Subject: Tracked bulldozer robot kit for our school range

Hello,

We sell construction sets to schools and clubs. We need a table-top tracked bulldozer robot that pupils from ten up bolt together themselves and drive with our infrared handset (38 kHz). It should look the part: scoop in front, ripper behind. We expect to sell 10,000 a year.

It must join our existing sets, which use M3 screws on a 12 mm hole grid. Pupils have screwdrivers, hex keys and spanners. Anything that needs heat or a press is done at the works. Built, with the scoop down, it goes into a storage tray 420 x 240 x 155 mm. It may weigh 1.2 kg at most, so that a child can carry it in one hand.

On a classroom floor it should:

- push 500 g of loose wooden blocks
- lift 50 g in the scoop, with the scoop's edge rising at least 90 mm
- drive at 150 mm/s or more on fresh cells
- climb, scoop raised, onto the 18 mm boards that schools lay out as arenas

Power comes from AA cells at 6 V. At an average of 3 W, one set should last two hours.

We can pay 38 dollars per kit ex works, without cells and handset. Please keep the number of different tools down, because tooling comes out of that price.

Our maker is a metal stamping and plastics moulding works. Its largest press is 60 tonnes, and it can spare ten minutes of bench work per kit.

Regards,
Product manager, school sets

---

## What the floor and the tray demand

I take 1.08 kg for the forces, above the 950 g aimed at. With a grip of 0.8, each side can pull 0.8 x 5.3 N = 4.2 N before it slips. Pushing 500 g of blocks at a friction of 0.5 takes 2.5 N in all.

In the scoop, 50 g at 181 mm asks 0.09 N m at the arm's root. Scoop, arms and what they carry (about 166 g at 110 mm, estimated) add 0.18, so the arms need 0.27 N m.

## Getting onto an 18 mm board

The steeper the track where it meets the edge, the more grip it needs.

| Option | Slope at an 18 mm edge | Result |
|---|---|---|
| Two tracks, front radius 26.6 mm | 71° | too steep to grip |
| Two tracks, front sprocket large enough for 40° | 40° | radius 77 mm lifts the robot by 50 mm, to 188: too tall |
| Short second tracks on the scoop's arms | 40° | chosen |

The arms swing about the front axles, so these flipper tracks rise with the scoop and take their drive from the same axles. Main axles are 96 mm apart; the flipper idlers sit 60 mm ahead. The flippers set the width: their middles lie 93.65 mm out and their shoes are 24 wide, which makes 211 mm.

The tails, which make the ripper, must clear the floor too. With their pillars hung below the long angled frames, they would end 9 mm up and touch at about 6° of pitch, which an edge of some 7 mm causes. Shorter pillars would need another mould. So the pillars stand on those frames, and only their strips reach below, as teeth that end 38 mm off the floor. The tips lie 89 mm behind the rear axle and 16 above it, and touch at 24°: 89 x sin 24° - 16 x cos 24° = 22 mm, which is that axle's height.

The robot tips onto the board once its centre of mass is over the edge. With the scoop empty and raised, that centre is 22 to 26 mm behind the front axle and 65 up (estimated). At 22° of pitch it stands over a point 26 + 65 x tan 22° = 52 mm behind the axle, where the track is (96 - 52) x sin 22° + 22 x (1 - cos 22°) = 18 mm up. An 18 mm edge therefore pitches the robot by about 22° at most, only 2° short of the teeth touching.

## Raising the scoop

| Option | Torque per servo | Against 0.13 N m lasting |
|---|---|---|
| Servos directly at the arm roots | 0.27 / 2 = 0.135 | over, and the axles are in the way |
| One servo through links | 0.27 x 0.62 = 0.17 | over |
| Two servos through links | 0.084 | chosen |

Each servo turns a 78.5 mm crank, and a 72 mm link joins it to the scoop 132 mm from the axle. Sixty degrees of servo raise the arms by 35°. The factor 0.62 is about the worst ratio over the travel. Each servo stalls at 0.4 N m. They lie on their sides, back to back: two bodies 26.7 mm deep behind their ears, in frames whose outer faces are 62 apart, leave 8.6 for the leads.

## Turning the tracks

150 mm/s on a 15-tooth sprocket of 9 mm pitch is 67 rpm. A 9,500 rpm motor therefore allows 142 to 1 at most. I take 108 to 1: three stages of 3, one of 3.2, and a final pair of 32 and 40 teeth. At 80 rpm loaded this gives 180 mm/s.

Five meshes pass about 66 %, so 0.002 N m x 108 x 0.66 = 0.14 N m per side, or 6.5 N at the track. The floor slips first. A worm would save stages, but at perhaps 40 % it wastes the cells.

Two motors end to end across the body need 61.6 mm, and the beams leave 60. So each lies lengthwise behind a bevel pair, beside the rear axle, where its weight balances the scoop.

The bridge's current limit caps the axle at 0.25 N m. Then the last 10-tooth pinion carries 23 N. If one tooth takes it all at its tip, its root sees 6 x 23 x 1.2 / (4.25 x 0.9²) = 48 MPa; acetal yields at about 65. This is the hardest-worked tooth.

## One grid, few tools

The price decides against ball bearings: 3.2 mm shafts run in the same 3.4 mm holes that take M3 screws. One 2 x 13 plate makes three scoop plates and two beam sides. One 1 x 13 strip makes arms, beam tops and the scoop's tie.

Weight decides the sheet. The flat frames come to about 0.2 kg in aluminium; in steel of that thickness they would add 0.38 kg and break the limit. Of the sheet parts, only the right-angle brackets and servo frames are steel, 1 mm thick.

The largest blank, 5 x 9 holes, has 815 mm of cut edge: 815 x 1.5 x 140 MPa = 171 kN, about 17 tonnes.

Snapped track links would mean 124 joints per kit. Each track is one endless moulding instead, with thin webs as hinges.

| Pieces | Material | Process and what it asks |
|---|---|---|
| Frames, slotted links, sprocket plates | aluminium 5052-H32, 1.5 mm | pierced and blanked in one stroke; flat, 1 mm corners on frames and links |
| Scoop brackets | same, 1.2 mm | progressive die |
| Right-angle brackets, servo frames | steel DC01, nickel plated | progressive die; 1.2 mm bend radius |
| Pillars, decks | ABS | moulded, four slides for side holes |
| Gearcases, receiver case | ABS | moulded; drafted walls |
| Tracks | TPU, 55 Shore D | moulded between a ring and two drums; pockets open sideways |
| Gears, small sprockets, bushes, short spacers, sleeves, knee pins | acetal | moulded; slit hubs grip the shafts |
| Servo horns | PA6-GF30 | moulded |
| Dome | PC | moulded |
| Shafts | 42CrMo4, blackened | sawn, chamfered, flat ground |
| Boards | FR4 | etched, reflowed |

Bought: motors, servos, cell holders, infrared module, connectors, nylon spacers, pins and fasteners.

## Power and leads

Four AA cells in two holders give 6 V. One holder has a two-pin plug and the other a three-pin plug, so they cannot be swapped. A slide switch is to cut all rails; it and the board's chips aren't in the model yet. Servo and receiver leads are three-core ribbons, motor leads two-core. All run in the open to the rear board, and none along the moving arms.

## Building it

The works melts in 24 brass inserts, presses on two motor pinions, does the soldering and glues in the receiver's dome. With screwdriver, hex keys and spanner, pupils then:

1. close the gearmotors and build each beam round its gears;
2. join the beams with two long pillars, then add the servo tower and the rear deck with tails and controller;
3. push on bushes and sprockets, and wind the main tracks over them;
4. hang arms and scoop on the front axles, then fit the flippers and lift links;
5. add the top deck, cells and plugs, and set the lift's end points.

Cells lift out from above. A track comes off once the pieces outboard of it are removed.

## Check against the brief

| Target | Verdict |
|---|---|
| Tray 420 x 240 x 155 | met: 380 x 211 x 138, scoop down |
| 1.2 kg | met by estimate: 950 g aimed at, 1.08 kg by adding up the parts; to be weighed |
| M3 on 12 mm grid | met; decks add a 6 mm grid |
| Push 500 g | met by calculation: 8.5 N of grip against 2.5 |
| Lift 50 g | met by calculation at 6 V, 0.084 N m per servo of 0.13; to be tested on worn cells |
| Edge rises 90 mm | met: about 115 |
| 150 mm/s | met by calculation: 180 on fresh cells |
| Climb 18 mm | not shown: 22° of pitch against the tails' 24° rests on an estimated centre of mass, to be worked out from weighed parts; to be tested with the tails on |
| Two hours at 3 W | not shown: at a mean 1.2 V per cell it takes 1.25 Ah, and the 2.4 holds only for light loads; cells must be run down at 3 W. Both motors at work draw 5.4 W, so the average needs pauses |
| 38 kHz handset | met for the carrier; reception from the front to be tested, as the sensor looks to the rear |
| 60 t press | met: 17 t for the largest blank, and about as much for a deck's 42 cm² at 40 MPa |
| Ten minutes' bench work | to be tested |
| 38 dollars | not costed: parts, labour and tools must be added up for 10,000 a year; served by shared strips, plain bearings and moulded gears |
| Few different tools | open: 14 sheet and 23 moulded shapes; which can share a tool must be settled with the cost |

The weak spots are these:

- **Boards.** On an 18 mm edge the tails may have only 2° of pitch to spare, so the climb must be tested with them on. If they touch, their strips must go up a hole. The tails stay on for board work, because their 60 g or so (estimated) help to balance the scoop. The scoop should then be empty, and the way down must be tested too. Nose first, the robot tips once its centre of mass has passed the edge. Empty and with the scoop raised, it pitches by about 34° before the front of its main tracks lands: 24 x sin 34° + 26.6 x (1 - cos 34°) = 18 mm. That centre is then about over the front axle, so the robot may dip onto its scoop. With 50 g aboard the centre lies further forward, and it dips sooner. Unless weighing puts the centre further back, the cells must move to the rear, and the strips up with them.
- **Balance.** With 50 g aboard, the centre of mass is only 10 to 14 mm behind the front axle and 54 up (estimated). The robot dips at 10 / 54 = 0.19 g of braking or on a 10° downhill. The control program must therefore ramp the tracks over 0.3 s.
- **Lift.** The scoop sinks when power goes off, there are no limit switches, and both servos must be trimmed alike. The control program must keep them within their end points, and the instructions must have the scoop lowered before switching off.
- **Tracks.** There is no tensioner; the link count leaves about 1.3 mm of slack. A wear test must show whether stretched tracks jump teeth.
- **Gear life.** The last pinion needs an endurance test.

design.py (build123d, millimetres) builds the pieces and their assembly, and ends with product, the parts list, where each made piece names the folder of its shop programs. Its other words: bodies: what moves as one, the first standing still; joins: how the copies of a body hold; joints: a tree, each at 0 in the pose drawn; stops: copies that meet at the end of a range; loops: pins that close a linkage; couples: gears, screws, belts and cables; rolls: how it runs on the floor; cables: drawn only; order: each copy with the way it comes from, and how far; show: about six seconds of the product at work; along: threaded on before the wire is fixed; yearly: how many are made in a year; spec: the ratings, loads, sizes and flows of such a product; drives: what moves each axis; tools: tool points with their payload; tolerances: datums, sizes and fits that matter, by piece. Part 1 of 3:

FILE: design.py
"""Tracked bulldozer robot, bolted together from a metal and plastic construction kit."""

import math
from collections import defaultdict

from build123d import *


# ---------------------------------------------------------------- the kit's grid
PITCH = 12  # between the holes of frames and pillars
HOLE = 3.4  # ISO 273 clearance for M3; shafts run in it too
FRAME_T = 1.5
FRAME_CORNER = 1
DRAFT, CORE_DRAFT = (math.tan(math.radians(angle)) for angle in (0.6, 1))  # of walls, and of round cores
LEAD_IN = 0.3
ROOT_R = 0.7  # in the inside corners of mouldings
END_PLAY = 0.1
RUN_PLAY = 0.2
GRIP, GRIP_SCATTER = 0.09, 0.035  # interference of push fits in plastic, and what their bores may stray each way
GRIP_L, GUIDE_PLAY = 1.6, 0.08  # a shaft is gripped by a short ring, and only guided beside it
SLIT_W, SLIT_L = 1, 5.7  # the slit makes a spring of the ring

# Brackets
BRACKET_T, SCOOP_BRACKET_T = 1, 1.2  # steel, aluminium
BEND_R = 1.2
BEND_K = 0.38
BRACKET_W = 2 * PITCH
BRACKET_ROW = 7  # first row of slots, from the inside corner
SLOT_TRAVEL = 1.3  # each way
SCOOP_ANGLE = 45  # between neighbouring scoop plates
BRACKET_ROWS = {90: (2, 2), SCOOP_ANGLE: (2, 1)}  # rows of slots in each leg, which is a pitch long for each
BRACKET_SHEET = {90: BRACKET_T, SCOOP_ANGLE: SCOOP_BRACKET_T}

# Pillar and grid blocks
NUT_FLATS, NUT_T, WASHER_T = 5.5, 2.4, 0.5  # ISO 4032 and ISO 7089, M3
TRAP_FLATS, TRAP_DEPTH, PILLAR_HOLE = 5.8, 3, 5
INSERT_D, INSERT_L = 4, 4
PILLAR_SHORT, PILLAR_LONG, PILLAR_EDGE = 3 * PITCH, 5 * PITCH, 1
CELL_PITCH = PITCH / 2
DECK_ROWS, DECK_COLUMNS = 17, 11
DECK_L, DECK_W, DECK_T = DECK_ROWS * CELL_PITCH + 1, DECK_COLUMNS * CELL_PITCH + 1, 6
DECK_CORE = 2.8  # square cores between the holes leave a whole seat for a head or nut round each
DECK_SOCKET_D, DECK_SOCKET_DEPTH = 3.2, 5

# Shafts and bushes
SHAFT_D, SHAFT_FLAT = 3.2, 1.1  # the flat is measured from the axis
SHAFT_SHORT, SHAFT_MIDDLE, SHAFT_LONG = 33, 58, 76
FRONT_AXLE_END, REAR_AXLE_END, DRIVE_SHAFT_END = 101, 90.5, 46.5  # from the robot's middle
BUSH_D, BUSH_WAIST, BUSH_L, BUSH_FLANGE = 8, 5.8, 7, 1.3
SPACER_D, SPACER_L, SLEEVE_L = 6, 1.8, 4.5
KNEE_HEAD_D, KNEE_HEAD_H, KNEE_PIN_L = 7.5, 3, 15

# Tracks; heights are measured outward from the pitch line
LINK_PITCH = 9
MAIN_LINKS, FLIPPER_LINKS, FLIPPER_DROOP = 35, 27, 2.2  # which leaves each track about 1.3 of slack
ROLLER_D, KNUCKLE_END = 3.4, (2.2, 0.3)
CHAIN_W, CHAIN_INSIDE, CHAIN_TOP = 7, 2.2, 3.3
HINGE_T, HINGE_L = 0.7, 1.6  # of the web that bends in the middle of each roller
POCKET_ANGLE = 22  # of the walls before and behind a tooth
CHEEK_LOW, GUIDE_TOP, GUIDE_LOW = 0, -0.2, -2.1  # the guide bar lies wholly below the cheek opposite
SHOE_W, SHOE_L, SHOE_T = 24, 6.6, 1.4
TREAD_H, TREAD_W, TREAD_SWING, TREAD_STEP = 0.3, 0.9, 2.1, SHOE_W / 6
TRACK_T = CHAIN_TOP + SHOE_T + TREAD_H

# Sprockets and gears
LARGE_TEETH, SMALL_TEETH = 15, 12
FLANK_ANGLE, TOOTH_ROUND, ROLLER_SEAT_R = 28, 1.7, (ROLLER_D + RUN_PLAY) / 2
SPROCKET_W, SPROCKET_RIM_R, TOOTH_W, TOOTH_TIP_W = 10.5, 13.6, 1.8, 1
RIM_T, WEB_T, HUB_D, BOSS_D = 1.4, 1.6, 6.4, 6.2
LARGE_BOSS_R, SMALL_BOSS_R, STAR_HOLE_R = 11, 7.9, 5.7
GEAR_MODULE, AXLE_GEAR_TEETH, HUB_GEAR_TEETH, GEAR_W, GEAR_BACKLASH = 1, 40, 32, 5, 0.15
GEAR_HUB_L, GEAR_RIM_T = 11.5, 1.5
GATE_STEP, GATE_RIB_W, GATE_AT = 0.6, 1.5, 4.4  # a rib beside the hub takes the gate, clear of what seats on the hub's end

# Gearmotor, 86.4 to 1; the motor's axis lies in the seam, which is z = 0; x runs from the output to the motor, and y up
TRAIN_MODULE, TRAIN_SHIFT, TRAIN_BACKLASH = 0.6, 0.35, 0.08
PINION_TEETH, WHEEL_TEETH, OUTPUT_TEETH = 10, 30, 32
PINION_TIP_R, PINION_GRIP = 3.66, 0.06  # at its loosest the motor's pinion holds twice the stalled motor
STAGE, LAST_STAGE = (TRAIN_MODULE * (PINION_TEETH + teeth) / 2 for teeth in (WHEEL_TEETH, OUTPUT_TEETH))
TRAIN_TURNS = (-2.5, -2.5, 24)  # the way from the output to the third gear, from that to the second, and from that to the first
BEVEL_FACE, BEVEL_HUB_D, BEVEL_HUB_END, BEVEL_BACK, MOTOR_FACE = (6.6, 9.2), 4.6, 12.5, 5.2, 15.5  # from the apex of the bevel pair
PIN_D, PIN_L, PIN_SEAT_D, PIN_BOSS_D = 2, 12, 2.05, 4  # ISO 2338
WHEEL_W, WHEEL_STEP, COMPOUND_L, OUTPUT_W = 2, 2.25, 6.5, 4.3
OUTPUT_HUB_D, OUTPUT_RIM_R, OUTPUT_WEB_T, OUTPUT_MOUTH, TRAIN_PLAY = 5.6, 7, 1.6, (3.7, 4), 0.1
MOTOR_D, MOTOR_FLATS, MOTOR_L, MOTOR_END_L, MOTOR_TAIL = 24.2, 18.3, 30.8, 6, 1.75  # size 280
MOTOR_BOSS_D, MOTOR_BOSS_H, MOTOR_SHAFT_D, MOTOR_SHAFT_L, MOTOR_TAB_AT = 8, 2, 2, 10, 8
CASE_WALL, CASE_ROOM = 1.2, (MOTOR_FLATS + TRAIN_PLAY) / 2  # each half's room is that deep
CASE_H = CASE_ROOM + CASE_WALL
SECOND_GEAR_Z = -1.3
GEAR_FEET = (SECOND_GEAR_Z + WHEEL_STEP, SECOND_GEAR_Z, -BEVEL_BACK)  # of the third, second and first gear
OUTPUT_Z = SECOND_GEAR_Z + 2 * WHEEL_STEP
OUTPUT_ENDS = (END_PLAY - CASE_ROOM - OUTPUT_Z, CASE_ROOM - GATE_STEP - OUTPUT_Z)  # of its hub, from the wheel's back
BEARING_D, BEARING_H, SHAFT_CLEAR = 8.2, 3, 4
CASE_FRONT, CASE_BELLY, CASE_CORNERS = -16, (-11, -7, 33, 41), (4, 1.5, 1)  # the belly: how low, where it begins and ends, and where it has risen to the motor
CASE_BOLTS, BOLT_BOSS_D, CASE_RIB_T = [(-PITCH, PITCH), (2 * PITCH, PITCH)], 5.6, 1.2
DOWELS_X, DOWEL_INSET, LEAD_NOTCH = (6, 46), 1.2, 1.8

# Standard servo
SERVO_L, SERVO_W, SERVO_UP, SERVO_DOWN, SERVO_AXIS = 40.4, 20, 10, 26.7, 10.1
SERVO_EARS, SERVO_EAR_T, SERVO_HOLES, SERVO_HOLE_D = 54.5, 2.5, (49.5, 10), 4.4
SERVO_COLLAR_D, SERVO_COLLAR_H, SERVO_OUTLET = 13, 1.6, 4
SPLINE_D, SPLINE_ROOT_D, SPLINE_TEETH, SPLINE_H = 5.9, 5.4, 25, 3.8
SPLINE_TOP = SERVO_UP + SERVO_COLLAR_H + SPLINE_H
SERVO_FRAME_L, SERVO_FOOT_W, SERVO_FOOT_HOLES = 59, 22, (15, 21)
HORN_T, HORN_DEPTH, HORN_HUB_D, HORN_FLOOR, HORN_RECESS_D, HORN_RECESS = 2.2, 10.5, 9.4, 1.2, 6, 6
HORN_HOLE_AT, HORN_BOSS_D, HORN_BOSS_L = 6.5, 2 * INSERT_D, 6.3
HORN_HOLES = [(HORN_HOLE_AT + k * PITCH, 0) for k in (0, 1)]

# Lift
LINK_HOLES = 7
LINK_SLOT, LINK_ROUND_HOLES = (PITCH, 3 * PITCH), [k * PITCH for k in (0, 4, 5, 6)]  # from the knee
LIFT_RANGE = 60  # raises the arms by 35 degrees
ARM_HOLES = 13
ARM_RISE = 0.6  # the scoop rests on the screw heads under its lip
SCOOP_GAP = 0.1

# Cell holders and receiver
HOLDER_L, HOLDER_W, HOLDER_H, HOLDER_WALL, HOLDER_FLOOR, HOLDER_PITCH, HOLDER_SCREWS = 57.5, 31.5, 14, 1.5, 2, 14.8, 9
CELL_D, CELL_L = 14.3, 50.3  # IEC LR6
BAY_D, BAY_FLOOR, WING_L, WING_H, WING_GRIP, WING_FOOT, WING_SLIT = 14.5, 1.2, 26, 16.5, 0.6, 11, 2
LEAD_LUG, LUG_CORNER, LUG_EDGE, LUG_EYE = (8, 4.5, 6.5), 2.6, 0.9, (3.4, 0.5)
RIVET_D, RIVET_HEAD_H, RIVET_SPLITS, RIVET_SPLIT_W = 3, 0.5, 6, 0.5
RECEIVER_W, RECEIVER_L, BASE_H, COVER_H, RECEIVER_WALL, RECEIVER_CORNER = 30, 36, 6.5, 7.5, 1.5, 2.4
SMALL_SCREW_D, SMALL_PILOT, SMALL_CLEAR = 2.2, 1.7, 2.4
RECEIVER_SCREW_AT, RECEIVER_BOSS_D, RECEIVER_SEAT_T = 11, 5, 2.4
RECEIVER_NUTS = [(way * CELL_PITCH, -way * CELL_PITCH / 2) for way in (1, -1)]  # on the deck's grid
RECEIVER_BOARD, RECEIVER_NOTCH, RECEIVER_PADS = (22, 31), (8.2, 2.9), (7, 5)
DOME_D, DOME_H, DOME_WALL, DOME_FLANGE_D = 9.2, 11.5, 1.1, 11.5
SENSOR, SENSOR_LENS_R, SENSOR_LEAD, SENSOR_HOLE = (5, 2.8, 6.95), 2, 0.5, 0.9  # TSOP38238
SENSOR_AT, SENSOR_BACK, SENSOR_Z = (0, -0.5), 1.2, 7.8  # its leads, its back behind them, and its foot above the board

# Controller board; places are measured from its middle
BOARD_W, BOARD_L, BOARD_T, BOARD_CORNER, BOARD_HOLE, BOARD_SPACER = 97, 48, 1.6, 2, 3.2, 4
HEADER_PITCH, HEADER_PIN, HEADER_OUT, HEADER_TAIL, PAD_HOLE, PLUG_H = 2.54, 0.64, 6, 2.8, 1, 14
HEADER_REACH = 1.5  # from an angled header's tails to its body
RECEIVER_BOARD_Z = BASE_H - BOARD_T  # its top lies in the case's seam
RECEIVER_PLUG = (RECEIVER_PADS[0], RECEIVER_PADS[1] + HEADER_REACH + HEADER_PITCH, HEADER_PITCH / 2)
MOTOR_PORTS = [(44.5, -16), (-44.5, -16)]
SERVO_PORTS = [(17.6, 0), (10, 0)]
RECEIVER_PORT = (13.8, 0)
BATTERY_PORTS = {2: (25, 9), 3: (2.3, -2)}  # by their number of pins, which keeps the two holders' plugs from being swapped
SOCKET_PITCH, SOCKET_END, SOCKET_W, SOCKET_H, SOCKET_WALL, POWER_PLUG_H = 2.5, 2.45, 5.75, 7, 0.8, 11.5  # JST XH
CORE_D = 1.2  # 24 AWG

# ---------------------------------------------------------------- layout
# The body's own frame has its origin on the front axle; y runs to the rear.
INNER_X = PILLAR_LONG / 2
GAP_X = INNER_X + FRAME_T + PITCH / 2
OUTER_X = GAP_X + PITCH / 2
BEAM_X = OUTER_X + FRAME_T
GEAR_X = OUTER_X - END_PLAY - GEAR_HUB_L / 2
NOSE_Y, BULKHEAD_Y, REAR_AXLE_Y, BEAM_END_Y = -3 * PITCH, 5 * PITCH, 8 * PITCH, 9 * PITCH
DRIVE_Y = GEAR_MODULE * (AXLE_GEAR_TEETH + HUB_GEAR_TEETH) / 2  # three holes behind the front axle
BEAM_BOLT_L = 40  # through beam and gearmotor
STAY_SPACER = 8  # holds a strip off the beam's outer plate, as the rear axle's second bearing
TOP_ROW_Z = 2 * PITCH
ARM_X = ARM_HOLES * PITCH / 2
# What goes on an axle is pushed home against its neighbour, so that the stacks set the tracks' places.
MAIN_TRACK_X = BEAM_X + END_PLAY + BUSH_L + SLEEVE_L + SPROCKET_W / 2
GUARD_X = MAIN_TRACK_X + SPROCKET_W / 2 + BUSH_L + END_PLAY
FLIPPER_X = ARM_X + FRAME_T + END_PLAY + BUSH_L + SPACER_L + SPROCKET_W / 2
IDLER_Y, SCOOP_PIN_Y, ARM_END_Y = -5 * PITCH, -11 * PITCH, -12.5 * PITCH
TOP_PLATE_Z = TOP_ROW_Z + PITCH + BRACKET_ROW + BRACKET_T
TOWER_Z = TOP_PLATE_Z + FRAME_T
TOWER_Y, BEAM_MIDDLE_Y = (NOSE_Y + BULKHEAD_Y) / 2, (NOSE_Y + BEAM_END_Y) / 2
POSTS_Y = (-2 * PITCH, 4 * PITCH)
SERVO_MID_Y, SERVO_Z = 9, 61
SERVO_Y = SERVO_MID_Y - SERVO_L / 2 + SERVO_AXIS
SERVO_X = INNER_X + BRACKET_T
TOP_DECK_Z = TOWER_Z + PILLAR_SHORT
HOLDER_AT, RECEIVER_AT = (3 * CELL_PITCH, -15), (3 * CELL_PITCH, 33)
REAR_DECK_Y, REAR_DECK_Z = 9 * PITCH, TOP_PLATE_Z - 1.2
BOARD_Y, BOARD_Z = 102, REAR_DECK_Z + DECK_T + BOARD_SPACER
BOARD_BOLTS = [(3 * PITCH, 7 * PITCH), (3.5 * PITCH, 10 * PITCH)]
TAIL_BOLTS = [(1.5 * PITCH, 9 * PITCH), (3 * PITCH, 11 * PITCH)]  # on the deck's grid
TAIL_SPACER, TAIL_BEND, TAIL_REACH = 11, 45, 3.5 * PITCH  # the reach runs from the outer bolt to the bend
TAIL_POSTS = (1.5 * PITCH, PITCH)  # before and behind the bend

MID = (Align.CENTER, Align.CENTER, Align.MIN)
TOP = (Align.CENTER, Align.CENTER, Align.MAX)


def polar(r, degrees):
    return r * math.cos(math.radians(degrees)), r * math.sin(math.radians(degrees))


def bearing(a, b):
    """Direction from a to b in degrees."""
    return math.degrees(math.atan2(b[1] - a[1], b[0] - a[0]))


def pitch_radius(teeth):
    return LINK_PITCH / 2 / math.sin(math.pi / teeth)


def half_section(*points):
    """A profile (r, z) to revolve about z."""
    with BuildSketch(Plane.XZ) as profile:
        Polygon(*points, align=None)
    return profile.sketch


def tube(outside, bore, length, align=MID):
    with BuildPart() as ring:
        Cylinder(outside / 2, length, align=align)
        Hole(bore / 2)
    return ring.part


def boss(d, height, root=ROOT_R):
    """It stands on z = 0, is rounded into that floor, and tapers to d at its top."""
    flank = (d / 2 + (height - root) * DRAFT, root)
    toe = (flank[0] + root, 0)
    with BuildPart() as stud:
        with BuildSketch(Plane.XZ):
            with BuildLine():
                Polyline(toe, (0, 0), (0, height), (d / 2, height), flank)
                RadiusArc(flank, toe, -root)
            make_face()
        revolve()
    return stud.part


def shaft_section(less=0.0):
    """The kit's shaft: round with one flat, which faces +x."""
    with BuildSketch() as section:
        Circle((SHAFT_D - less) / 2)
        with Locations((SHAFT_FLAT - less / 2, 0)):
            Rectangle(SHAFT_D, SHAFT_D, align=(Align.MIN, Align.CENTER), mode=Mode.SUBTRACT)
    return section.sketch


def shaft_bore(low, high, slit=0.0):
    """The flat carries the torque, and both mouths have a lead-in. With a slit of that length in the high end, a ring there grips with about 25 N."""
    r, mouths = (SHAFT_D + GUIDE_PLAY) / 2, [Pos(0, 0, low), Location((0, 0, high), (180, 0, 0))]
    ring = LEAD_IN + GRIP_L if slit else 0
    with BuildPart() as bore:
        extrude(mouths[0] * shaft_section(-GUIDE_PLAY), high - low - ring)
        with Locations(*mouths):
            Cone(r + LEAD_IN, SHAFT_FLAT - LEAD_IN, r + 2 * LEAD_IN - SHAFT_FLAT, align=MID)
        if slit:
            extrude(mouths[1] * shaft_section(GRIP), ring)
            with Locations(mouths[1]):
                Box(BUSH_D / 2 + LEAD_IN, SLIT_W, slit, align=(Align.MAX, Align.CENTER, Align.MIN))
    return bore.part


# ---------------------------------------------------------------- stamped frames and brackets
FRAMES = {"Frame 1x3": (1, 3), "Frame 1x7": (1, 7), "Frame 1x9": (1, 9), "Frame 1x13": (1, 13),
          "Frame 2x13": (2, 13), "Frame 3x9": (3, 9), "Frame 5x9": (5, 9)}


def frame(rows, holes):
    with BuildPart() as plate:
        with BuildSketch():
            RectangleRounded(holes * PITCH, rows * PITCH, FRAME_CORNER)
            with GridLocations(PITCH, PITCH, holes, rows):
                Circle(HOLE / 2, mode=Mode.SUBTRACT)
        extrude(amount=FRAME_T)
    return plate.part


def make_frame_1x3():
    return frame(*FRAMES["Frame 1x3"])


def make_frame_1x7():
    return frame(*FRAMES["Frame 1x7"])


def make_frame_1x9():
    return frame(*FRAMES["Frame 1x9"])


def make_frame_1x13():
    return frame(*FRAMES["Frame 1x13"])


def make_frame_2x13():
    return frame(*FRAMES["Frame 2x13"])


def make_frame_3x9():
    return frame(*FRAMES["Frame 3x9"])


def make_frame_5x9():
    return frame(*FRAMES["Frame 5x9"])


def allowance(angle, radius, t):
    """Flat length that a bend takes."""
    return math.radians(abs(angle)) * (radius + BEND_K * t)


def folded(start, end, bends, t, radius):
    """A strip along x, bent at each (x of the flat, degrees). Gives its side view, and for each leg the place that carries the flat onto it."""
    legs, under, over, at = [Location()], [], [], start
    side = lambda place, x, z: tuple((place * Pos(x, 0, z)).position)[::2]
    for x, angle in bends:
        half, leg = allowance(angle, radius, t) / 2, legs[-1]
        pivot = Pos(x - half, 0, t + radius if angle > 0 else -radius)
        turned = [leg * pivot * Rot(0, -angle * share, 0) * pivot.inverse() for share in (0, 0.5, 1)]
        for edges, z in ((under, 0), (over, t)):
            edges += [[side(leg, at, z), side(leg, x - half, z)], [side(p, x - half, z) for p in turned]]
        legs.append(turned[-1] * Pos(-2 * half, 0, 0))
        at = x + half
    with BuildSketch(Plane.XZ) as view:
        with BuildLine():
            for points in under + over:
                Line(*points) if len(points) == 2 else ThreePointArc(*points)
            Line(side(legs[0], start, 0), side(legs[0], start, t))
            Polyline(side(legs[-1], at, 0), side(legs[-1], end, 0), side(legs[-1], end, t), side(legs[-1], at, t))
        make_face()
    return view.sketch, legs


def short_edges(part, t, *places):
    """The edges through the sheet at the given ends, which get the corner radius."""
    return [e for e in part.edges() if abs(e.length - t) < 1e-6 and any(abs((p.inverse() * Pos(e.center())).position.X) < 1e-6 for p in places)]


def make_slotted_link():
    """The origin is the knee's hole."""
    with BuildPart() as link:
        with BuildSketch():
            with Locations((LINK_ROUND_HOLES[-1] / 2, 0)):
                RectangleRounded(LINK_HOLES * PITCH, PITCH, FRAME_CORNER)
            with Locations(*[(x, 0) for x in LINK_ROUND_HOLES]):
                Circle(HOLE / 2, mode=Mode.SUBTRACT)
            with Locations((sum(LINK_SLOT) / 2, 0)):
                SlotCenterToCenter(LINK_SLOT[1] - LINK_SLOT[0], HOLE, mode=Mode.SUBTRACT)
        extrude(amount=FRAME_T)
    return link.part


def angled_holes(long):
    """The holes of an angled frame, whose bend is the origin and whose first leg runs along -x. The long one reaches to the deck's two bolts."""
    reach = TAIL_REACH + PITCH if long else TAIL_POSTS[0]
    first = [PITCH / 2 + k * PITCH for k in range(int(reach // PITCH) + 1)] + [TAIL_REACH + math.dist(*TAIL_BOLTS)] * long
    return [polar(TAIL_POSTS[1], TAIL_BEND), *[(-x, 0) for x in first]]


def angled_corners(long):
    half = PITCH / 2
    start, mitre = angled_holes(long)[-1][0] - half, half * math.tan(math.radians(TAIL_BEND / 2))
    (x, y), (dx, dy) = polar(TAIL_POSTS[1] + half, TAIL_BEND), polar(half, TAIL_BEND + 90)
    return [(start, -half), (mitre, -half), (x - dx, y - dy), (x + dx, y + dy), (-mitre, half), (start, half)]


def angled_frame(long):
    with BuildPart() as plate:
        with BuildSketch() as outline:
            Polygon(*angled_corners(long), align=None)
            fillet(outline.vertices(), FRAME_CORNER)
            with Locations(*angled_holes(long)):
                Circle(HOLE / 2, mode=Mode.SUBTRACT)
        extrude(amount=FRAME_T)
    return plate.part


def make_long_angled_frame():
    return angled_frame(True)


def make_short_angled_frame():
    return angled_frame(False)


def setback(angle):
    """From the middle of a bracket's bend, along the flat, to where its inside corner would lie."""
    return allowance(angle, BEND_R, BRACKET_SHEET[angle]) / 2 - BEND_R * math.tan(math.radians(angle / 2))


def bracket_flat(angle):
    """A bracket's two ends, and each leg's rows of slots, along the flat from the middle of the bend."""
    legs = list(zip((-1, 1), BRACKET_ROWS[angle]))
    return ([way * (setback(angle) + rows * PITCH) for way, rows in legs],
            [[way * (setback(angle) + BRACKET_ROW + k * PITCH) for k in range(rows)] for way, rows in legs])


def bracket(angle):
    """Two slotted legs; the bend lies along y, and the second leg rises toward +z."""
    (ends, slots), t = bracket_flat(angle), BRACKET_SHEET[angle]
    view, legs = folded(*ends, [(0, angle)], t, BEND_R)
    with BuildPart() as angle_piece:
        extrude(view, BRACKET_W / 2, both=True)
        fillet(short_edges(angle_piece, t, Pos(ends[0], 0, 0), legs[1] * Pos(ends[1], 0, 0)), FRAME_CORNER)
        for rows, leg in zip(slots, legs):
            with BuildSketch(Plane(leg)):
                with Locations(*[(x, 0) for x in rows]):
                    with GridLocations(0, PITCH, 1, 2):
                        SlotCenterToCenter(2 * SLOT_TRAVEL, HOLE)
            extrude(amount=t, mode=Mode.SUBTRACT)
    return angle_piece.part


def make_bracket_90():
    return bracket(90)


def make_bracket_135():
    return bracket(SCOOP_ANGLE)  # of aluminium, like the scoop's plates


SERVO_FRAME_AXIS = SERVO_Z - TOWER_Z - BRACKET_T + setback(90)  # the servo's middle, along the flat
SERVO_FRAME_ENDS = (-SERVO_FOOT_W - setback(90), SERVO_FRAME_AXIS + SERVO_W / 2)
SERVO_NOTCH = (SERVO_FRAME_AXIS - SERVO_W / 2 - 0.3, SERVO_L + 0.6)  # its floor along the flat, its width
SERVO_FOOT_AT = [(-setback(90) - x, way * y) for x in (PITCH / 2, 1.5 * PITCH) for y in SERVO_FOOT_HOLES for way in (1, -1)]


def make_servo_frame():
    view, legs = folded(*SERVO_FRAME_ENDS, [(0, 90)], BRACKET_T, BEND_R)
    with BuildPart() as cradle:
        extrude(view, SERVO_FRAME_L / 2, both=True)
        with BuildSketch(Plane(legs[1])):
            with Locations((SERVO_NOTCH[0], 0)):
                RectangleRounded(2 * SERVO_W, SERVO_NOTCH[1], BRACKET_T / 2, align=(Align.MIN, Align.CENTER))
            with Locations((SERVO_FRAME_AXIS, 0)):
                with GridLocations(*SERVO_HOLES[::-1], 2, 2):
                    Circle(HOLE / 2)
        extrude(amount=BRACKET_T, mode=Mode.SUBTRACT)
        fillet(short_edges(cradle, BRACKET_T, Pos(SERVO_FRAME_ENDS[0], 0, 0), legs[1] * Pos(SERVO_FRAME_ENDS[1], 0, 0)), FRAME_CORNER)
        with Locations(*[(x, y, BRACKET_T) for x, y in SERVO_FOOT_AT]):
            Hole(HOLE / 2, BRACKET_T)
    return cradle.part


def star_corners(teeth):
    """Tips and roots of a sprocket in turn, each (x, y, radius). The rollers seat on the pitch circle, and a tooth faces +x."""
    gap, flank = math.radians(FLANK_ANGLE + 180 / teeth), math.radians(FLANK_ANGLE)
    root = pitch_radius(teeth) - ROLLER_SEAT_R / math.sin(gap)
    corners = ((root * math.sin(gap) / math.sin(flank), TOOTH_ROUND), (root, ROLLER_SEAT_R))
    return [(*polar(corners[k % 2][0], k * 180 / teeth), corners[k % 2][1]) for k in range(2 * teeth)]


def star_outline(teeth):
    with BuildSketch() as star:
        Polygon(*[corner[:2] for corner in star_corners(teeth)], align=None)
        fillet(star.vertices().sort_by_distance((0, 0))[:teeth], ROLLER_SEAT_R)
        fillet(star.vertices().sort_by_distance((0, 0))[-teeth:], TOOTH_ROUND)
    return star.sketch


STAR_BOLTS = [polar(LARGE_BOSS_R, 120 * k) for k in range(3)]
STAR_HOLES = [(0, 0), *[polar(STAR_HOLE_R, 45 + 90 * k) for k in range(4)], *STAR_BOLTS]


def make_sprocket_plate():
    with BuildPart() as plate:
        with BuildSketch():
            add(star_outline(LARGE_TEETH))
            with Locations(*STAR_HOLES):
                Circle(HOLE / 2, mode=Mode.SUBTRACT)
        extrude(amount=FRAME_T)
    return plate.part


# ---------------------------------------------------------------- moulded blocks
def pillar(length):
    """A square bar along z, with round cross holes that alternate between x and y. Those along x take the bolts; the ends take inserts."""
    count, half = round(length / PITCH), PITCH / 2
    along_x = [(k - (count - 1) / 2) * PITCH for k in range(count)]
    with BuildPart() as bar:
        Box(PITCH, PITCH, length)
        fillet(bar.edges().filter_by(Axis.Z), PILLAR_EDGE)
        with Locations(*[Location((half, 0, z), (0, 90, 0)) for z in along_x]):
            Hole(HOLE / 2, PITCH)
            Cone(PILLAR_HOLE / 2 - TRAP_DEPTH * CORE_DRAFT, PILLAR_HOLE / 2, TRAP_DEPTH, align=TOP, mode=Mode.SUBTRACT)
        with BuildSketch(*[Plane((-half, 0, z), (0, 1, 0), (-1, 0, 0)) for z in along_x]):  # nut traps in the back
            RegularPolygon(TRAP_FLATS / 2, 6, major_radius=False)
        extrude(amount=-TRAP_DEPTH, taper=1, mode=Mode.SUBTRACT)
        with Locations(*[Location((0, half, z + half), (-90, 0, 0)) for z in along_x[:-1]]):
            Hole(PILLAR_HOLE / 2, PITCH)
        with Locations(Location((0, 0, length / 2)), Location((0, 0, -length / 2), (180, 0, 0))):
            Hole(INSERT_D / 2, half)
    return bar.part


def make_short_pillar():
    return pillar(PILLAR_SHORT)


def make_long_pillar():
    return pillar(PILLAR_LONG)


def deck_cells():
    """Every second cell of the rim has a socket from the side; the others are open from top to bottom."""
    upright, sockets = [], []
    for i in range(DECK_COLUMNS):
        for j in range(DECK_ROWS):
            x, y = (i - DECK_COLUMNS // 2) * CELL_PITCH, (j - DECK_ROWS // 2) * CELL_PITCH
            if i in (0, DECK_COLUMNS - 1) and j % 2:
                sockets.append(Plane((math.copysign(DECK_W / 2, x), y, DECK_T / 2), z_dir=(x, 0, 0)).location)
            elif j in (0, DECK_ROWS - 1) and i % 2 and 1 < i < DECK_COLUMNS - 2:
                sockets.append(Plane((x, math.copysign(DECK_L / 2, y), DECK_T / 2), z_dir=(0, y, 0)).location)
            else:
                upright.append((x, y))
    return upright, sockets


def make_deck():
    upright, sockets = deck_cells()
    with BuildPart() as deck:
        with BuildSketch():
            Rectangle(DECK_W, DECK_L)
            with Locations(*upright):
                Circle(HOLE / 2, mode=Mode.SUBTRACT)
            with GridLocations(CELL_PITCH, CELL_PITCH, DECK_COLUMNS - 1, DECK_ROWS - 1):
                RectangleRounded(DECK_CORE, DECK_CORE, ROOT_R, rotation=45, mode=Mode.SUBTRACT)
        extrude(amount=DECK_T)
        with Locations(*sockets):
            Hole(DECK_SOCKET_D / 2, DECK_SOCKET_DEPTH)
    return deck.part


# ---------------------------------------------------------------- shafts, bushes and pins
def shaft(length):
    r = SHAFT_D / 2
    with BuildPart() as rod:
        extrude(shaft_section(), length)
        revolve(half_section((0, 0), (r - LEAD_IN, 0), (r + LEAD_IN, 2 * LEAD_IN), (r + LEAD_IN, length - 2 * LEAD_IN), (r - LEAD_IN, length), (0, length)), mode=Mode.INTERSECT)
    return rod.part


def make_short_shaft():
    return shaft(SHAFT_SHORT)


def make_rear_axle():
    return shaft(SHAFT_MIDDLE)


def make_front_axle():
    return shaft(SHAFT_LONG)


def make_bush():
    """It is slit from the end at z = BUSH_L up to the other flange."""
    r, waist = BUSH_D / 2, BUSH_WAIST / 2
    neck = BUSH_FLANGE + (r - waist) / 2
    with BuildPart() as bush:
        revolve(half_section((0, 0), (r, 0), (r, BUSH_FLANGE), (waist, neck), (waist, BUSH_L - neck), (r, BUSH_L - BUSH_FLANGE), (r, BUSH_L), (0, BUSH_L)))
        add(shaft_bore(0, BUSH_L, SLIT_L), mode=Mode.SUBTRACT)
    return bush.part


def make_spacer():
    return tube(SPACER_D, HOLE, SPACER_L)


def make_sleeve():
    return tube(SPACER_D, HOLE, SLEEVE_L)


def make_knee_pin():
    r = SHAFT_D / 2
    with BuildPart() as pin:
        extrude(shaft_section(), -KNEE_PIN_L)
        revolve(half_section((r - LEAD_IN, -KNEE_PIN_L), (r + LEAD_IN, -KNEE_PIN_L), (r + LEAD_IN, 2 * LEAD_IN - KNEE_PIN_L)), mode=Mode.SUBTRACT)
        Cylinder(KNEE_HEAD_D / 2, KNEE_HEAD_H, align=MID)
        fillet(pin.faces().sort_by(Axis.Z)[-1].edges(), KNEE_HEAD_H / 3)
    return pin.part


# ---------------------------------------------------------------- sprockets, gears and tracks
def wheel_section(rim_r, rim_w, low, high, outside):
    """Hub, web and rim, drafted from the middle plane and rounded where they meet. outside: the rim's outer face, from the top down to that plane."""
    hub, web = HUB_D / 2, WEB_T / 2
    half = lambda end: [(0, end), (hub - end * DRAFT, end), (hub, web), (rim_r, web), (rim_r + rim_w / 2 * DRAFT, rim_w / 2), *outside]
    with BuildSketch(Plane.XZ) as section:
        Polygon(*half(high), *[(r, -z) for r, z in half(-low)[::-1] if z], align=None)
        fillet([v for v in section.vertices() if abs(abs(v.Y) - web) < 1e-6], ROOT_R)
    return section.sketch


def wheel_boss(width):
    with BuildPart() as stud:
        with Locations((0, 0, WEB_T / 2)):
            add(boss(BOSS_D, (width - WEB_T) / 2))
        mirror(about=Plane.XY)
    return stud.part


def make_small_sprocket():
    """A tooth, a boss and the shaft's flat all face +x. The teeth thin toward their tips, and so find their way between the links' cheeks and guide bars."""
    rim, edge, pitch_r = SPROCKET_RIM_R, SPROCKET_W / 2, pitch_radius(SMALL_TEETH)
    tip = star_outline(SMALL_TEETH).bounding_box().max.X + LEAD_IN
    ring = [(rim - RIM_T / 2, TOOTH_W / 2), (pitch_r, TOOTH_W / 2), (tip, TOOTH_TIP_W / 2)]
    with BuildPart() as wheel:
        extrude(star_outline(SMALL_TEETH), TOOTH_W, both=True)
        revolve(half_section(*ring, *[(r, -z) for r, z in ring[::-1]]), mode=Mode.INTERSECT)
        revolve(wheel_section(rim - RIM_T, SPROCKET_W, -edge, edge, [(rim - edge * DRAFT, edge), (rim, 0)]))
        fillet([e for e in wheel.edges().filter_by(GeomType.CIRCLE) if abs(e.radius - rim) < 0.02], ROOT_R)
        with PolarLocations(SMALL_BOSS_R, 6):
            add(wheel_boss(SPROCKET_W))
            Hole(HOLE / 2)
        add(shaft_bore(-edge, edge, edge - WEB_T / 2 - ROOT_R), mode=Mode.SUBTRACT)
    return wheel.part


def tooth_half(module, teeth, backlash, shift, at):
    """Half the angle that an involute tooth of 20 degrees takes at that radius."""
    pressure, r = math.radians(20), module * teeth / 2
    involute = lambda a: math.tan(a) - a
    thickness = module * (math.pi / 2 + 2 * shift * math.tan(pressure)) - backlash
    return math.degrees(thickness / 2 / r + involute(pressure) - involute(math.acos(min(r * math.cos(pressure) / at, 1))))


def gear_outline(module, teeth, backlash, shift=0.0, tip=None):
    """Involute teeth of 20 degrees, one of them on +x."""
    r = module * teeth / 2
    base, root, tip = r * math.cos(math.radians(20)), r - module * (1.25 - shift), tip or r + module * (1 + shift)
    half = lambda at: tooth_half(module, teeth, backlash, shift, at)
    foot = max(base, root) if base - root > 0.05 else root
    with BuildSketch() as outline:
        with BuildLine():
            for k in range(teeth):
                mid, step = k * 360 / teeth, 360 / teeth
                for way in (-1, 1):
                    ThreePointArc(*[polar(at, mid + way * half(at)) for at in (foot, (foot + tip) / 2, tip)])
                    if foot > root:
                        Line(polar(root, mid + way * half(foot)), polar(foot, mid + way * half(foot)))
                Line(polar(tip, mid - half(tip)), polar(tip, mid + half(tip)))
                Line(polar(root, mid + half(foot)), polar(root, mid + step - half(foot)))
        make_face()
    return outline.sketch


def kit_gear(teeth, low):
    """Its hub begins at z = low, and is slit at its other end."""
    rim, high = GEAR_MODULE * (teeth / 2 - 1.25) - GEAR_RIM_T, low + GEAR_HUB_L
    with BuildPart() as gear:
        extrude(gear_outline(GEAR_MODULE, teeth, GEAR_BACKLASH), GEAR_W / 2, both=True)
        Cylinder(rim + GEAR_RIM_T / 4, GEAR_W, mode=Mode.SUBTRACT)
        revolve(wheel_section(rim, GEAR_W, low, high, [(rim + GEAR_RIM_T / 2, GEAR_W / 2)]))
        with PolarLocations(LARGE_BOSS_R, 6):
            add(wheel_boss(GEAR_W))
            Hole(HOLE / 2)
        with BuildSketch():
            SlotCenterPoint((GATE_AT - GATE_RIB_W / 2, 0), (GATE_AT, 0), GATE_RIB_W)
        extrude(amount=high - GATE_STEP, taper=0.6)
        add(shaft_bore(low, high, min(SLIT_L, high - WEB_T / 2 - ROOT_R)), mode=Mode.SUBTRACT)
    return gear.part


def make_axle_gear():
    """It turns the front axle, and its hub fills the beam's width, so that it holds the axle endwise."""
    return kit_gear(AXLE_GEAR_TEETH, -GEAR_HUB_L / 2)


def make_drive_gear():
    return kit_gear(HUB_GEAR_TEETH, -GEAR_HUB_L / 2)


def make_hub_gear():
    """The sprocket plate is bolted to its back, and takes the shaft's torque through it."""
    return kit_gear(HUB_GEAR_TEETH, -GEAR_W / 2)


def track_link():
    """One link of a track, from roller to roller: x runs across it, and z outward from the pitch line. A sprocket's tooth stands in its pocket, between the cheek and the guide bar."""
    half, zigzag = SHOE_L / 2, [(k * TREAD_STEP, TREAD_SWING if k % 2 else -TREAD_SWING) for k in range(-3, 4)]
    root, side = (LINK_PITCH - HINGE_L) / 2, (CHAIN_W - CHAIN_INSIDE) / 2
    foot = root - (root - half) * (-GUIDE_LOW - HINGE_T / 2) / (CHAIN_TOP - HINGE_T / 2)  # the notches over and under a web open alike
    end = [(half, CHAIN_TOP), (root, HINGE_T / 2), (root, -HINGE_T / 2), (foot, GUIDE_LOW)]
    with BuildSketch() as outline:
        Polygon(*[(-y, z) for y, z in end], *end[::-1], align=None)
        fillet(outline.vertices().group_by(Axis.Y)[0], ROOT_R)
    y, z = polar(ROLLER_D / 2, 180 + POCKET_ANGLE)
    flank = [(LINK_PITCH / 2 + y, z), (LINK_PITCH / 2 + y - (CHAIN_TOP - z) * math.tan(math.radians(POCKET_ANGLE)), CHAIN_TOP)]
    with BuildSketch() as walls:  # each ends in half a roller, on which the teeth bear
        Polygon((LINK_PITCH / 2, 0), (LINK_PITCH / 2, CHAIN_TOP), *flank[::-1], align=None)
        with Locations((LINK_PITCH / 2, 0)):
            Circle(ROLLER_D / 2)
        mirror(about=Plane.YZ)
        add(outline.sketch, mode=Mode.INTERSECT)
    with BuildPart() as link:
        extrude(Plane.YZ * walls.sketch, CHAIN_W / 2, both=True)
        # The pocket is open to -x above the guide bar and to +x below the cheek, so that both halves of the mould draw straight out of it
        for x, z, keep in ((CHAIN_INSIDE / 2, CHEEK_LOW, Keep.TOP), (-CHAIN_W / 2, GUIDE_TOP, Keep.BOTTOM)):
            with BuildSketch(Plane.YZ.offset(x)):
                add(outline.sketch)
                split(bisect_by=Plane((0, z, 0), z_dir=(0, 1, 0)), keep=keep)
            extrude(amount=side)
        with Locations(Location((CHAIN_W / 2, 0, (CHEEK_LOW + CHAIN_TOP) / 2), (0, 90, 0))):
            Cone(KNUCKLE_END[0] / 2, KNUCKLE_END[0] / 2 - KNUCKLE_END[1], KNUCKLE_END[1], align=MID)
        with Locations((0, 0, CHAIN_TOP)):
            Box(SHOE_W, SHOE_L, SHOE_T, align=MID)
        with BuildSketch(Plane.XY.offset(CHAIN_TOP + SHOE_T)):
            Polygon(*[(x, y - TREAD_W / 2) for x, y in zigzag], *[(x, y + TREAD_W / 2) for x, y in zigzag[::-1]], align=None)
        extrude(amount=TREAD_H)
    return link.part


def chain_pins(span, links, tooth, droop=0.0):
    """The rollers (y, z) of a track round the large sprocket, which has a tooth at that angle, and the small one at y = span. The lower run droops, and the upper one sags by what slack is left."""
    large, small, way = pitch_radius(LARGE_TEETH), pitch_radius(SMALL_TEETH), math.copysign(1, span)
    span, tooth = abs(span), tooth if span > 0 else 180 - tooth
    slope = math.asin((large - small) / span)
    run, leave = span * math.cos(slope), math.pi / 2 - slope
    on = lambda centre, r, a: (centre + r * math.cos(a), r * math.sin(a))
    between = lambda a, b, share, sag: (a[0] + (b[0] - a[0]) * share, a[1] + (b[1] - a[1]) * share - sag * math.sin(math.pi * share) ** 2)
    wraps = large * (2 * math.pi - 2 * leave), small * 2 * leave
    whole = sum(wraps) + 2 * run

    def point(s, sag):
        s %= whole
        if s < wraps[0]:
            return on(0, large, leave + s / large)
        if s < wraps[0] + run:
            return between(on(0, large, -leave), on(span, small, -leave), (s - wraps[0]) / run, droop)
        if s < whole - run:
            return on(span, small, (s - wraps[0] - run) / small - leave)
        return between(on(span, small, leave), on(0, large, leave), (s - whole + run) / run, sag)

    def solve(too_small, low, high):
        for _ in range(28):
            mid = (low + high) / 2
            low, high = (mid, high) if too_small(mid) else (low, mid)
        return mid

    def walk(sag):
        step = 360 / LARGE_TEETH
        stations = [large * (math.radians(180 + (tooth + step / 2 - 180) % step) - leave)]
        for _ in range(links):
            last = stations[-1]
            stations.append(solve(lambda s: math.dist(point(s, sag), point(last, sag)) < LINK_PITCH, last, last + 1.3 * LINK_PITCH))
        return stations

    sag = solve(lambda sag: (s := walk(sag))[-1] - s[0] > whole, 0, 12)
    return [(way * y, z) for y, z in (point(s, sag) for s in walk(sag)[:-1])][::int(way)]


def link_places(pins):
    """The middle of each link; its +y end meets the link before it."""
    return [Location((0, *pin), (bearing(pin, pins[k - 1]), 0, 0)) * Pos(0, LINK_PITCH / 2, 0) for k, pin in enumerate(pins)]


def track(pins):
    link, links, root = track_link(), link_places(pins), (LINK_PITCH - HINGE_L) / 2
    with BuildPart() as loop:
        with BuildSketch(Plane.YZ):
            for k, place in enumerate(links):
                ends = [on * Pos(0, way * root, up * way * HINGE_T / 2) for on, way in ((place, 1), (links[k - 1], -1)) for up in (1, -1)]
                Polygon(*[tuple(end.position)[1:] for end in ends], align=None)
        extrude(amount=CHAIN_W / 2, both=True)
        with Locations(*links):
            add(link)
    return loop.part


def make_main_track():
    return track(MAIN_PINS)


def make_flipper_track():
    return track(FLIPPER_PINS)


# ---------------------------------------------------------------- gearmotor
TRAIN_STEPS = [polar(length, turn) for length, turn in zip((LAST_STAGE, STAGE, STAGE), TRAIN_TURNS)]
PINS = [tuple(map(sum, zip(*TRAIN_STEPS[:k]))) for k in (1, 2, 3)]  # of the third, second and first gear
MOTOR_X, MOTOR_Y = PINS[2][0] + MOTOR_FACE, PINS[2][1]
CASE_END = MOTOR_X + MOTOR_L + MOTOR_TAIL + END_PLAY
CASE_TOP, CASE_LOW = (MOTOR_Y + way * (MOTOR_D + LEAD_IN) / 2 for way in (1, -1))
CASE_LUG = (CASE_END + BOLT_BOSS_D / 2 + LEAD_IN, MOTOR_Y)
DOWELS = list(zip(DOWELS_X, (CASE_TOP - DOWEL_INSET, CASE_LOW + DOWEL_INSET)))
PIN_FEET = [min(foot + (COMPOUND_L - PIN_L) / 2, CASE_ROOM - END_PLAY - PIN_L) for foot in GEAR_FEET] + [-PIN_L / 2] * len(DOWELS)
PINION_ADDENDUM, WHEEL_ADDENDUM = PINION_TIP_R - TRAIN_MODULE * PINION_TEETH / 2, TRAIN_MODULE * (1 - TRAIN_SHIFT)


def train_pinion():
    return gear_outline(TRAIN_MODULE, PINION_TEETH, TRAIN_BACKLASH, TRAIN_SHIFT, PINION_TIP_R)


def back_cone(teeth, mate, height):
    """(r, z) at that height over a bevel gear's pitch circle. The apex is the origin, and the gear lies below it."""
    r, z = polar(height, bearing((0, 0), (mate, teeth)))
    return TRAIN_MODULE * teeth / 2 + r, z - TRAIN_MODULE * mate / 2


def bevel_gap(teeth, mate, shift):
    """The gap on +x between two bevel teeth: involute on the back cone, and running to the apex."""
    stretch = math.hypot(teeth, mate) / mate
    r = TRAIN_MODULE * teeth * stretch / 2
    root, tip = TRAIN_MODULE * (shift - 1.25), TRAIN_MODULE * (shift + 1.1)
    foot = max(root + 0.05, r * (math.cos(math.radians(20)) - 1))
    pitch_r, pitch_z = back_cone(teeth, mate, 0)
    heel, flank = Plane((pitch_r, 0, pitch_z), (0, 1, 0), (pitch_r, 0, pitch_z)), []
    for height in (root, foot, (foot + tip) / 2, tip):
        at, z = back_cone(teeth, mate, height)
        turn = 180 / teeth - stretch * tooth_half(TRAIN_MODULE, teeth * stretch, TRAIN_BACKLASH, shift, r + height)
        ray = Vector(*polar(at, turn), z)
        flank.append(heel.to_local_coords(ray * (heel.origin.length / ray.dot(heel.z_dir))))
    with BuildPart() as gap:
        for size in (0.6, 1.15):
            with BuildSketch(Plane(heel.origin * size, heel.x_dir, heel.z_dir)):
                with BuildLine():
                    right, left = ([(way * size * p.X, size * p.Y) for p in flank] for way in (1, -1))
                    Polyline(left[1], left[0], right[0], right[1])
                    ThreePointArc(*right[1:])
                    Line(right[-1], left[-1])
                    ThreePointArc(*left[1:])
                make_face()
        loft(ruled=True)
    return gap.part


def make_motor_pinion():
    """A bevel pinion, with a gap on +x."""
    (toe, heel), hub = BEVEL_FACE, BEVEL_HUB_D / 2
    r, z = back_cone(PINION_TEETH, WHEEL_TEETH, PINION_ADDENDUM)
    gap = bevel_gap(PINION_TEETH, WHEEL_TEETH, TRAIN_SHIFT)
    with BuildPart() as pinion:
        revolve(half_section((0, -toe), (-toe * r / z, -toe), (-heel * r / z, -heel), (hub, -heel), (hub - (BEVEL_HUB_END - heel) * DRAFT, -BEVEL_HUB_END), (0, -BEVEL_HUB_END)))
        with PolarLocations(0, PINION_TEETH):
            add(gap, mode=Mode.SUBTRACT)
        with Locations(Location((0, 0, -BEVEL_HUB_END), (180, 0, 0))):
            CounterSinkHole((MOTOR_SHAFT_D - PINION_GRIP) / 2, MOTOR_SHAFT_D / 2 + LEAD_IN, counter_sink_angle=90)
    return pinion.part


def make_bevel_gear():
    """The first gear: a bevel wheel with a gap on +x, round a spur pinion with a tooth there."""
    r, z = back_cone(WHEEL_TEETH, PINION_TEETH, WHEEL_ADDENDUM)
    toe, web, gap = BEVEL_FACE[0], WEB_T - BEVEL_BACK, bevel_gap(WHEEL_TEETH, PINION_TEETH, -TRAIN_SHIFT)
    with BuildPart() as gear:
        revolve(half_section((0, -BEVEL_BACK), (r, -BEVEL_BACK), (r, z), (toe, toe * z / r), (toe - LEAD_IN, web), (0, web)))
        with PolarLocations(0, WHEEL_TEETH):
            add(gap, mode=Mode.SUBTRACT)
        extrude(Plane.XY.offset(-BEVEL_BACK) * train_pinion(), COMPOUND_L)
        with Locations((0, 0, COMPOUND_L - BEVEL_BACK)):
            CounterSinkHole((PIN_D + TRAIN_PLAY) / 2, PIN_D / 2 + LEAD_IN, counter_sink_angle=90)
    return gear.part


def make_compound_gear():
    with BuildPart() as gear:
        extrude(gear_outline(TRAIN_MODULE, WHEEL_TEETH, TRAIN_BACKLASH, -TRAIN_SHIFT), WHEEL_W)
        extrude(train_pinion(), COMPOUND_L)
        with Locations(Location((0, 0, COMPOUND_L))):
            CounterSinkHole((PIN_D + TRAIN_PLAY) / 2, PIN_D / 2 + LEAD_IN, counter_sink_angle=90)
    return gear.part

def make_output_gear():
    """Its hub runs in both halves of the case. The drive shaft slides in from either side, and is turned by its flat."""
    r, (low, high), (mouth, deep) = OUTPUT_HUB_D / 2, OUTPUT_ENDS, OUTPUT_MOUTH
    with BuildPart() as gear:
        extrude(gear_outline(TRAIN_MODULE, OUTPUT_TEETH, TRAIN_BACKLASH, -TRAIN_SHIFT), OUTPUT_W)
        revolve(half_section((0, OUTPUT_W), (0, OUTPUT_WEB_T), (OUTPUT_RIM_R - LEAD_IN, OUTPUT_WEB_T), (OUTPUT_RIM_R, OUTPUT_W)), mode=Mode.SUBTRACT)
        revolve(half_section((0, low), (r - BEARING_H * DRAFT, low), (r - (low + BEARING_H) * DRAFT, 0), (r, OUTPUT_WEB_T), (r - (high - OUTPUT_WEB_T) * DRAFT, high), (0, high)))
        add(shaft_bore(low + deep, high - deep), mode=Mode.SUBTRACT)
        with Locations(Pos(0, 0, high), Location((0, 0, low), (180, 0, 0))):
            Cone(mouth / 2 - deep * DRAFT, mouth / 2, deep, align=TOP, mode=Mode.SUBTRACT)
    return gear.part


def case_block(more):
    """The rooms of gears and motor in the case's lower half, or with more what lies that far round them."""
    belly, start, end, risen = CASE_BELLY
    corners = [(CASE_END, CASE_LOW), (CASE_END, CASE_TOP), (CASE_FRONT, CASE_TOP), (CASE_FRONT, belly + start - CASE_FRONT), (start, belly), (end, belly), (risen, CASE_LOW)]
    with BuildPart() as block:
        with BuildSketch() as outline:
            Polygon(*corners, align=None)
            fillet(outline.vertices().sort_by(Axis.X)[:-2], CASE_CORNERS[0])
            fillet(outline.vertices().sort_by(Axis.X)[-2:], CASE_CORNERS[1])
            if more:
                offset(amount=more)
            else:
                with Locations((MOTOR_X - RUN_PLAY, MOTOR_Y)):  # the wall in which the motor's front boss sits
                    Rectangle(CASE_WALL, 2 * MOTOR_D, align=(Align.MAX, Align.CENTER), mode=Mode.SUBTRACT)
                fillet(outline.vertices().filter_by_position(Axis.X, MOTOR_X - 2 * CASE_WALL, MOTOR_X), CASE_CORNERS[2])
        extrude(amount=-CASE_ROOM - more, taper=0.6)
        fillet(block.edges().group_by(Axis.Z)[0], ROOT_R + more)
    return block.part


def lead_notches():
    """One behind each of the motor's tabs."""
    with BuildPart() as notches:
        with Locations(*[(CASE_END, MOTOR_Y + way * MOTOR_TAB_AT) for way in (1, -1)]):
            Box(3 * CASE_WALL, LEAD_NOTCH, LEAD_NOTCH)
    return notches.part


def bolt_cores():
    """The three bolt holes, drafted toward the seam."""
    with BuildPart() as cores:
        with Locations(*CASE_BOLTS, CASE_LUG):
            Cone(HOLE / 2, HOLE / 2 + CASE_H * CORE_DRAFT, CASE_H, align=TOP)
    return cores.part


def case_half(gear_seats, pin_ends, bearing_h):
    """A tub that opens toward +z. Its bosses rise to the gears' faces at those heights, and hold the pins' ends; two dowels set it to the other half, and three bolts shut it."""
    floor, pins = -CASE_ROOM, list(zip(PINS + DOWELS, (*gear_seats, 0, 0), pin_ends))
    with BuildPart() as half:
        add(case_block(CASE_WALL))
        add(case_block(0), mode=Mode.SUBTRACT)
        with BuildSketch(Plane.XY.offset(floor)):
            with Locations(*CASE_BOLTS):
                Rectangle(CASE_RIB_T, CASE_TOP - PITCH + CASE_WALL / 2, align=(Align.CENTER, Align.MIN))
        extrude(amount=CASE_ROOM, taper=0.6)
        with Locations(Location((MOTOR_X, MOTOR_Y, 0), (0, 90, 0))):
            Cylinder((MOTOR_BOSS_D + TRAIN_PLAY) / 2, 3 * CASE_WALL, mode=Mode.SUBTRACT)
        for at, d, top in (((0, 0), BEARING_D, floor + bearing_h), *[(at, PIN_BOSS_D, top) for at, top, _ in pins], *[(at, BOLT_BOSS_D, 0) for at in CASE_BOLTS]):
            with Locations((*at, floor)):
                add(boss(d, top - floor))
        add(case_block(CASE_WALL), mode=Mode.INTERSECT)
        with Locations(CASE_LUG):
            Cone(BOLT_BOSS_D / 2, BOLT_BOSS_D / 2 + CASE_H * DRAFT, CASE_H, align=TOP)
        for at, top, end in pins:
            with Locations((*at, top)):
                CounterSinkHole(PIN_SEAT_D / 2, PIN_SEAT_D / 2 + LEAD_IN, top - end + END_PLAY, 90)
        seat, mouth = (OUTPUT_HUB_D + TRAIN_PLAY) / 2, floor + bearing_h  # the seat tapers with the output gear's hub
        revolve(half_section((0, -CASE_H), (SHAFT_CLEAR / 2, -CASE_H), (SHAFT_CLEAR / 2 + CASE_WALL * CORE_DRAFT, floor), (seat - bearing_h * DRAFT, floor),
                             (seat, mouth - LEAD_IN), (seat + LEAD_IN, mouth), (0, mouth)), mode=Mode.SUBTRACT)
        add([bolt_cores(), lead_notches()], mode=Mode.SUBTRACT)
    return half.part


def make_gearcase():
    return case_half([foot - END_PLAY for foot in GEAR_FEET], PIN_FEET, BEARING_H)


def make_gearcase_lid():
    lower = case_half([-foot - COMPOUND_L - END_PLAY for foot in GEAR_FEET], [-foot - PIN_L for foot in PIN_FEET], CASE_ROOM - OUTPUT_Z - OUTPUT_WEB_T - END_PLAY)
    with BuildPart() as lid:
        add(lower)
        mirror(about=Plane.XY, mode=Mode.REPLACE)
    return lid.part


def motor_outline(more):
    """The can's section, with its flats toward y."""
    with BuildSketch() as outline:
        Circle(MOTOR_D / 2 + more)
        Rectangle(2 * MOTOR_D, MOTOR_FLATS + 2 * more, mode=Mode.INTERSECT)
    return outline.sketch


def make_motor():
    with BuildPart() as motor:
        extrude(motor_outline(0), MOTOR_END_L - MOTOR_L)
        fillet(motor.faces().sort_by(Axis.Z)[-1].edges(), 0.9)
        extrude(motor_outline(-0.5), -MOTOR_L)
        Cylinder(MOTOR_BOSS_D / 2, MOTOR_BOSS_H, align=MID)
        Cylinder(MOTOR_SHAFT_D / 2 + 0.02, 2 * MOTOR_BOSS_H + 2, mode=Mode.SUBTRACT)
        with Locations((0, 0, -MOTOR_L)):
            Cylinder(MOTOR_BOSS_D / 2 - 0.5, MOTOR_TAIL, align=TOP)
            with GridLocations(2 * MOTOR_TAB_AT, 0, 2, 1):  # the tabs are folded down
                Box(2, 2, MOTOR_TAIL - 0.3, align=TOP)
    return motor.part


def make_motor_shaft():
    with BuildPart() as rotor:
        with Locations((0, 0, MOTOR_SHAFT_L)):
            Cylinder(MOTOR_SHAFT_D / 2, MOTOR_SHAFT_L + MOTOR_BOSS_H + 0.9, align=TOP)
        chamfer(rotor.edges().group_by(Axis.Z)[-1], 0.2)
    return rotor.part


# ---------------------------------------------------------------- servo and horn
def spline_outline():
    with BuildSketch() as outline:
        Polygon(*[polar((SPLINE_D, SPLINE_ROOT_D)[k % 2] / 2, k * 180 / SPLINE_TEETH) for k in range(2 * SPLINE_TEETH)], align=None)
    return outline.sketch


def make_servo_case():
    """The ears' underside is z = 0 and the output turns about z; the lead leaves at +x."""
    mid = SERVO_AXIS - SERVO_L / 2
    with BuildPart() as case:
        with BuildSketch(Plane.XY.offset(-SERVO_DOWN)):
            with Locations((mid, 0)):
                RectangleRounded(SERVO_L, SERVO_W, 1)
        extrude(amount=SERVO_UP + SERVO_DOWN)
        with BuildSketch(Plane.XY.offset(SERVO_UP / 2), Plane.XY.offset(9 - SERVO_DOWN)):  # seams between top, body and bottom
            with Locations((mid, 0)):
                Rectangle(SERVO_L + 1, SERVO_W + 1)
                RectangleRounded(SERVO_L - 0.5, SERVO_W - 0.5, 0.75, mode=Mode.SUBTRACT)
        extrude(amount=0.25, mode=Mode.SUBTRACT)
        with BuildSketch():
            with Locations((mid, 0)):
                RectangleRounded(SERVO_EARS, SERVO_W, 1.6)
                with GridLocations(*SERVO_HOLES, 2, 2):
                    Circle(SERVO_HOLE_D / 2, mode=Mode.SUBTRACT)
        extrude(amount=SERVO_EAR_T)
        with Locations((0, 0, SERVO_UP)):
            Cylinder(SERVO_COLLAR_D / 2, SERVO_COLLAR_H, align=MID)
            with Locations((-8, 0)):
                Cylinder(5, SERVO_COLLAR_H, align=MID)
        with Locations((0, 0, SERVO_UP + SERVO_COLLAR_H)):
            Hole(SPLINE_D / 2 + 0.1, 4)
        with Locations((SERVO_AXIS, 0, SERVO_OUTLET - SERVO_DOWN)):
            Box(3, 4.5, 1.9, mode=Mode.SUBTRACT)  # the lead's outlet
    return case.part


def make_servo_output():
    with BuildPart() as output:
        with Locations((0, 0, SERVO_UP + SERVO_COLLAR_H)):
            Cylinder(SPLINE_D / 2, 3.9, align=TOP)
        extrude(Plane.XY.offset(SPLINE_TOP) * spline_outline(), -SPLINE_H)
        with Locations((0, 0, SPLINE_TOP)):
            Hole(1.5, SPLINE_H + 1)
    return output.part


def make_servo_horn():
    """z = 0 is the face that the link lies on; the arm points to +x."""
    with BuildPart() as horn:
        with BuildSketch():
            with Locations((-PITCH / 2, 0)):
                RectangleRounded(HORN_HOLE_AT + 2 * PITCH - 1, PITCH, 2.5, align=(Align.MIN, Align.CENTER))
        extrude(amount=-HORN_T)
        for at, d, length in (((0, 0), HORN_HUB_D, HORN_DEPTH), *[(at, HORN_BOSS_D, HORN_BOSS_L) for at in HORN_HOLES]):
            with Locations(Location((*at, -HORN_T), (180, 0, 0))):
                add(boss(d, length - HORN_T))
        extrude(Plane.XY.offset(-HORN_RECESS - HORN_FLOOR) * spline_outline(), -HORN_DEPTH, mode=Mode.SUBTRACT)
        Cone(HORN_RECESS_D / 2, HORN_RECESS_D / 2 + HORN_RECESS * DRAFT, HORN_RECESS, align=TOP, mode=Mode.SUBTRACT)
        Hole(HOLE / 2)
        with Locations(*HORN_HOLES):
            Hole(INSERT_D / 2)
    return horn.part


# ---------------------------------------------------------------- receiver, boards and supply
def receiver_block(less, height):
    """Half of the receiver's case, or the room in it, from the seam up."""
    with BuildPart() as block:
        with BuildSketch():
            RectangleRounded(RECEIVER_W - 2 * less, RECEIVER_L - 2 * less, RECEIVER_CORNER - less)
        extrude(amount=height - less, taper=1)
        if less:
            fillet(block.faces().sort_by(Axis.Z)[-1].edges(), ROOT_R)
    return block.part
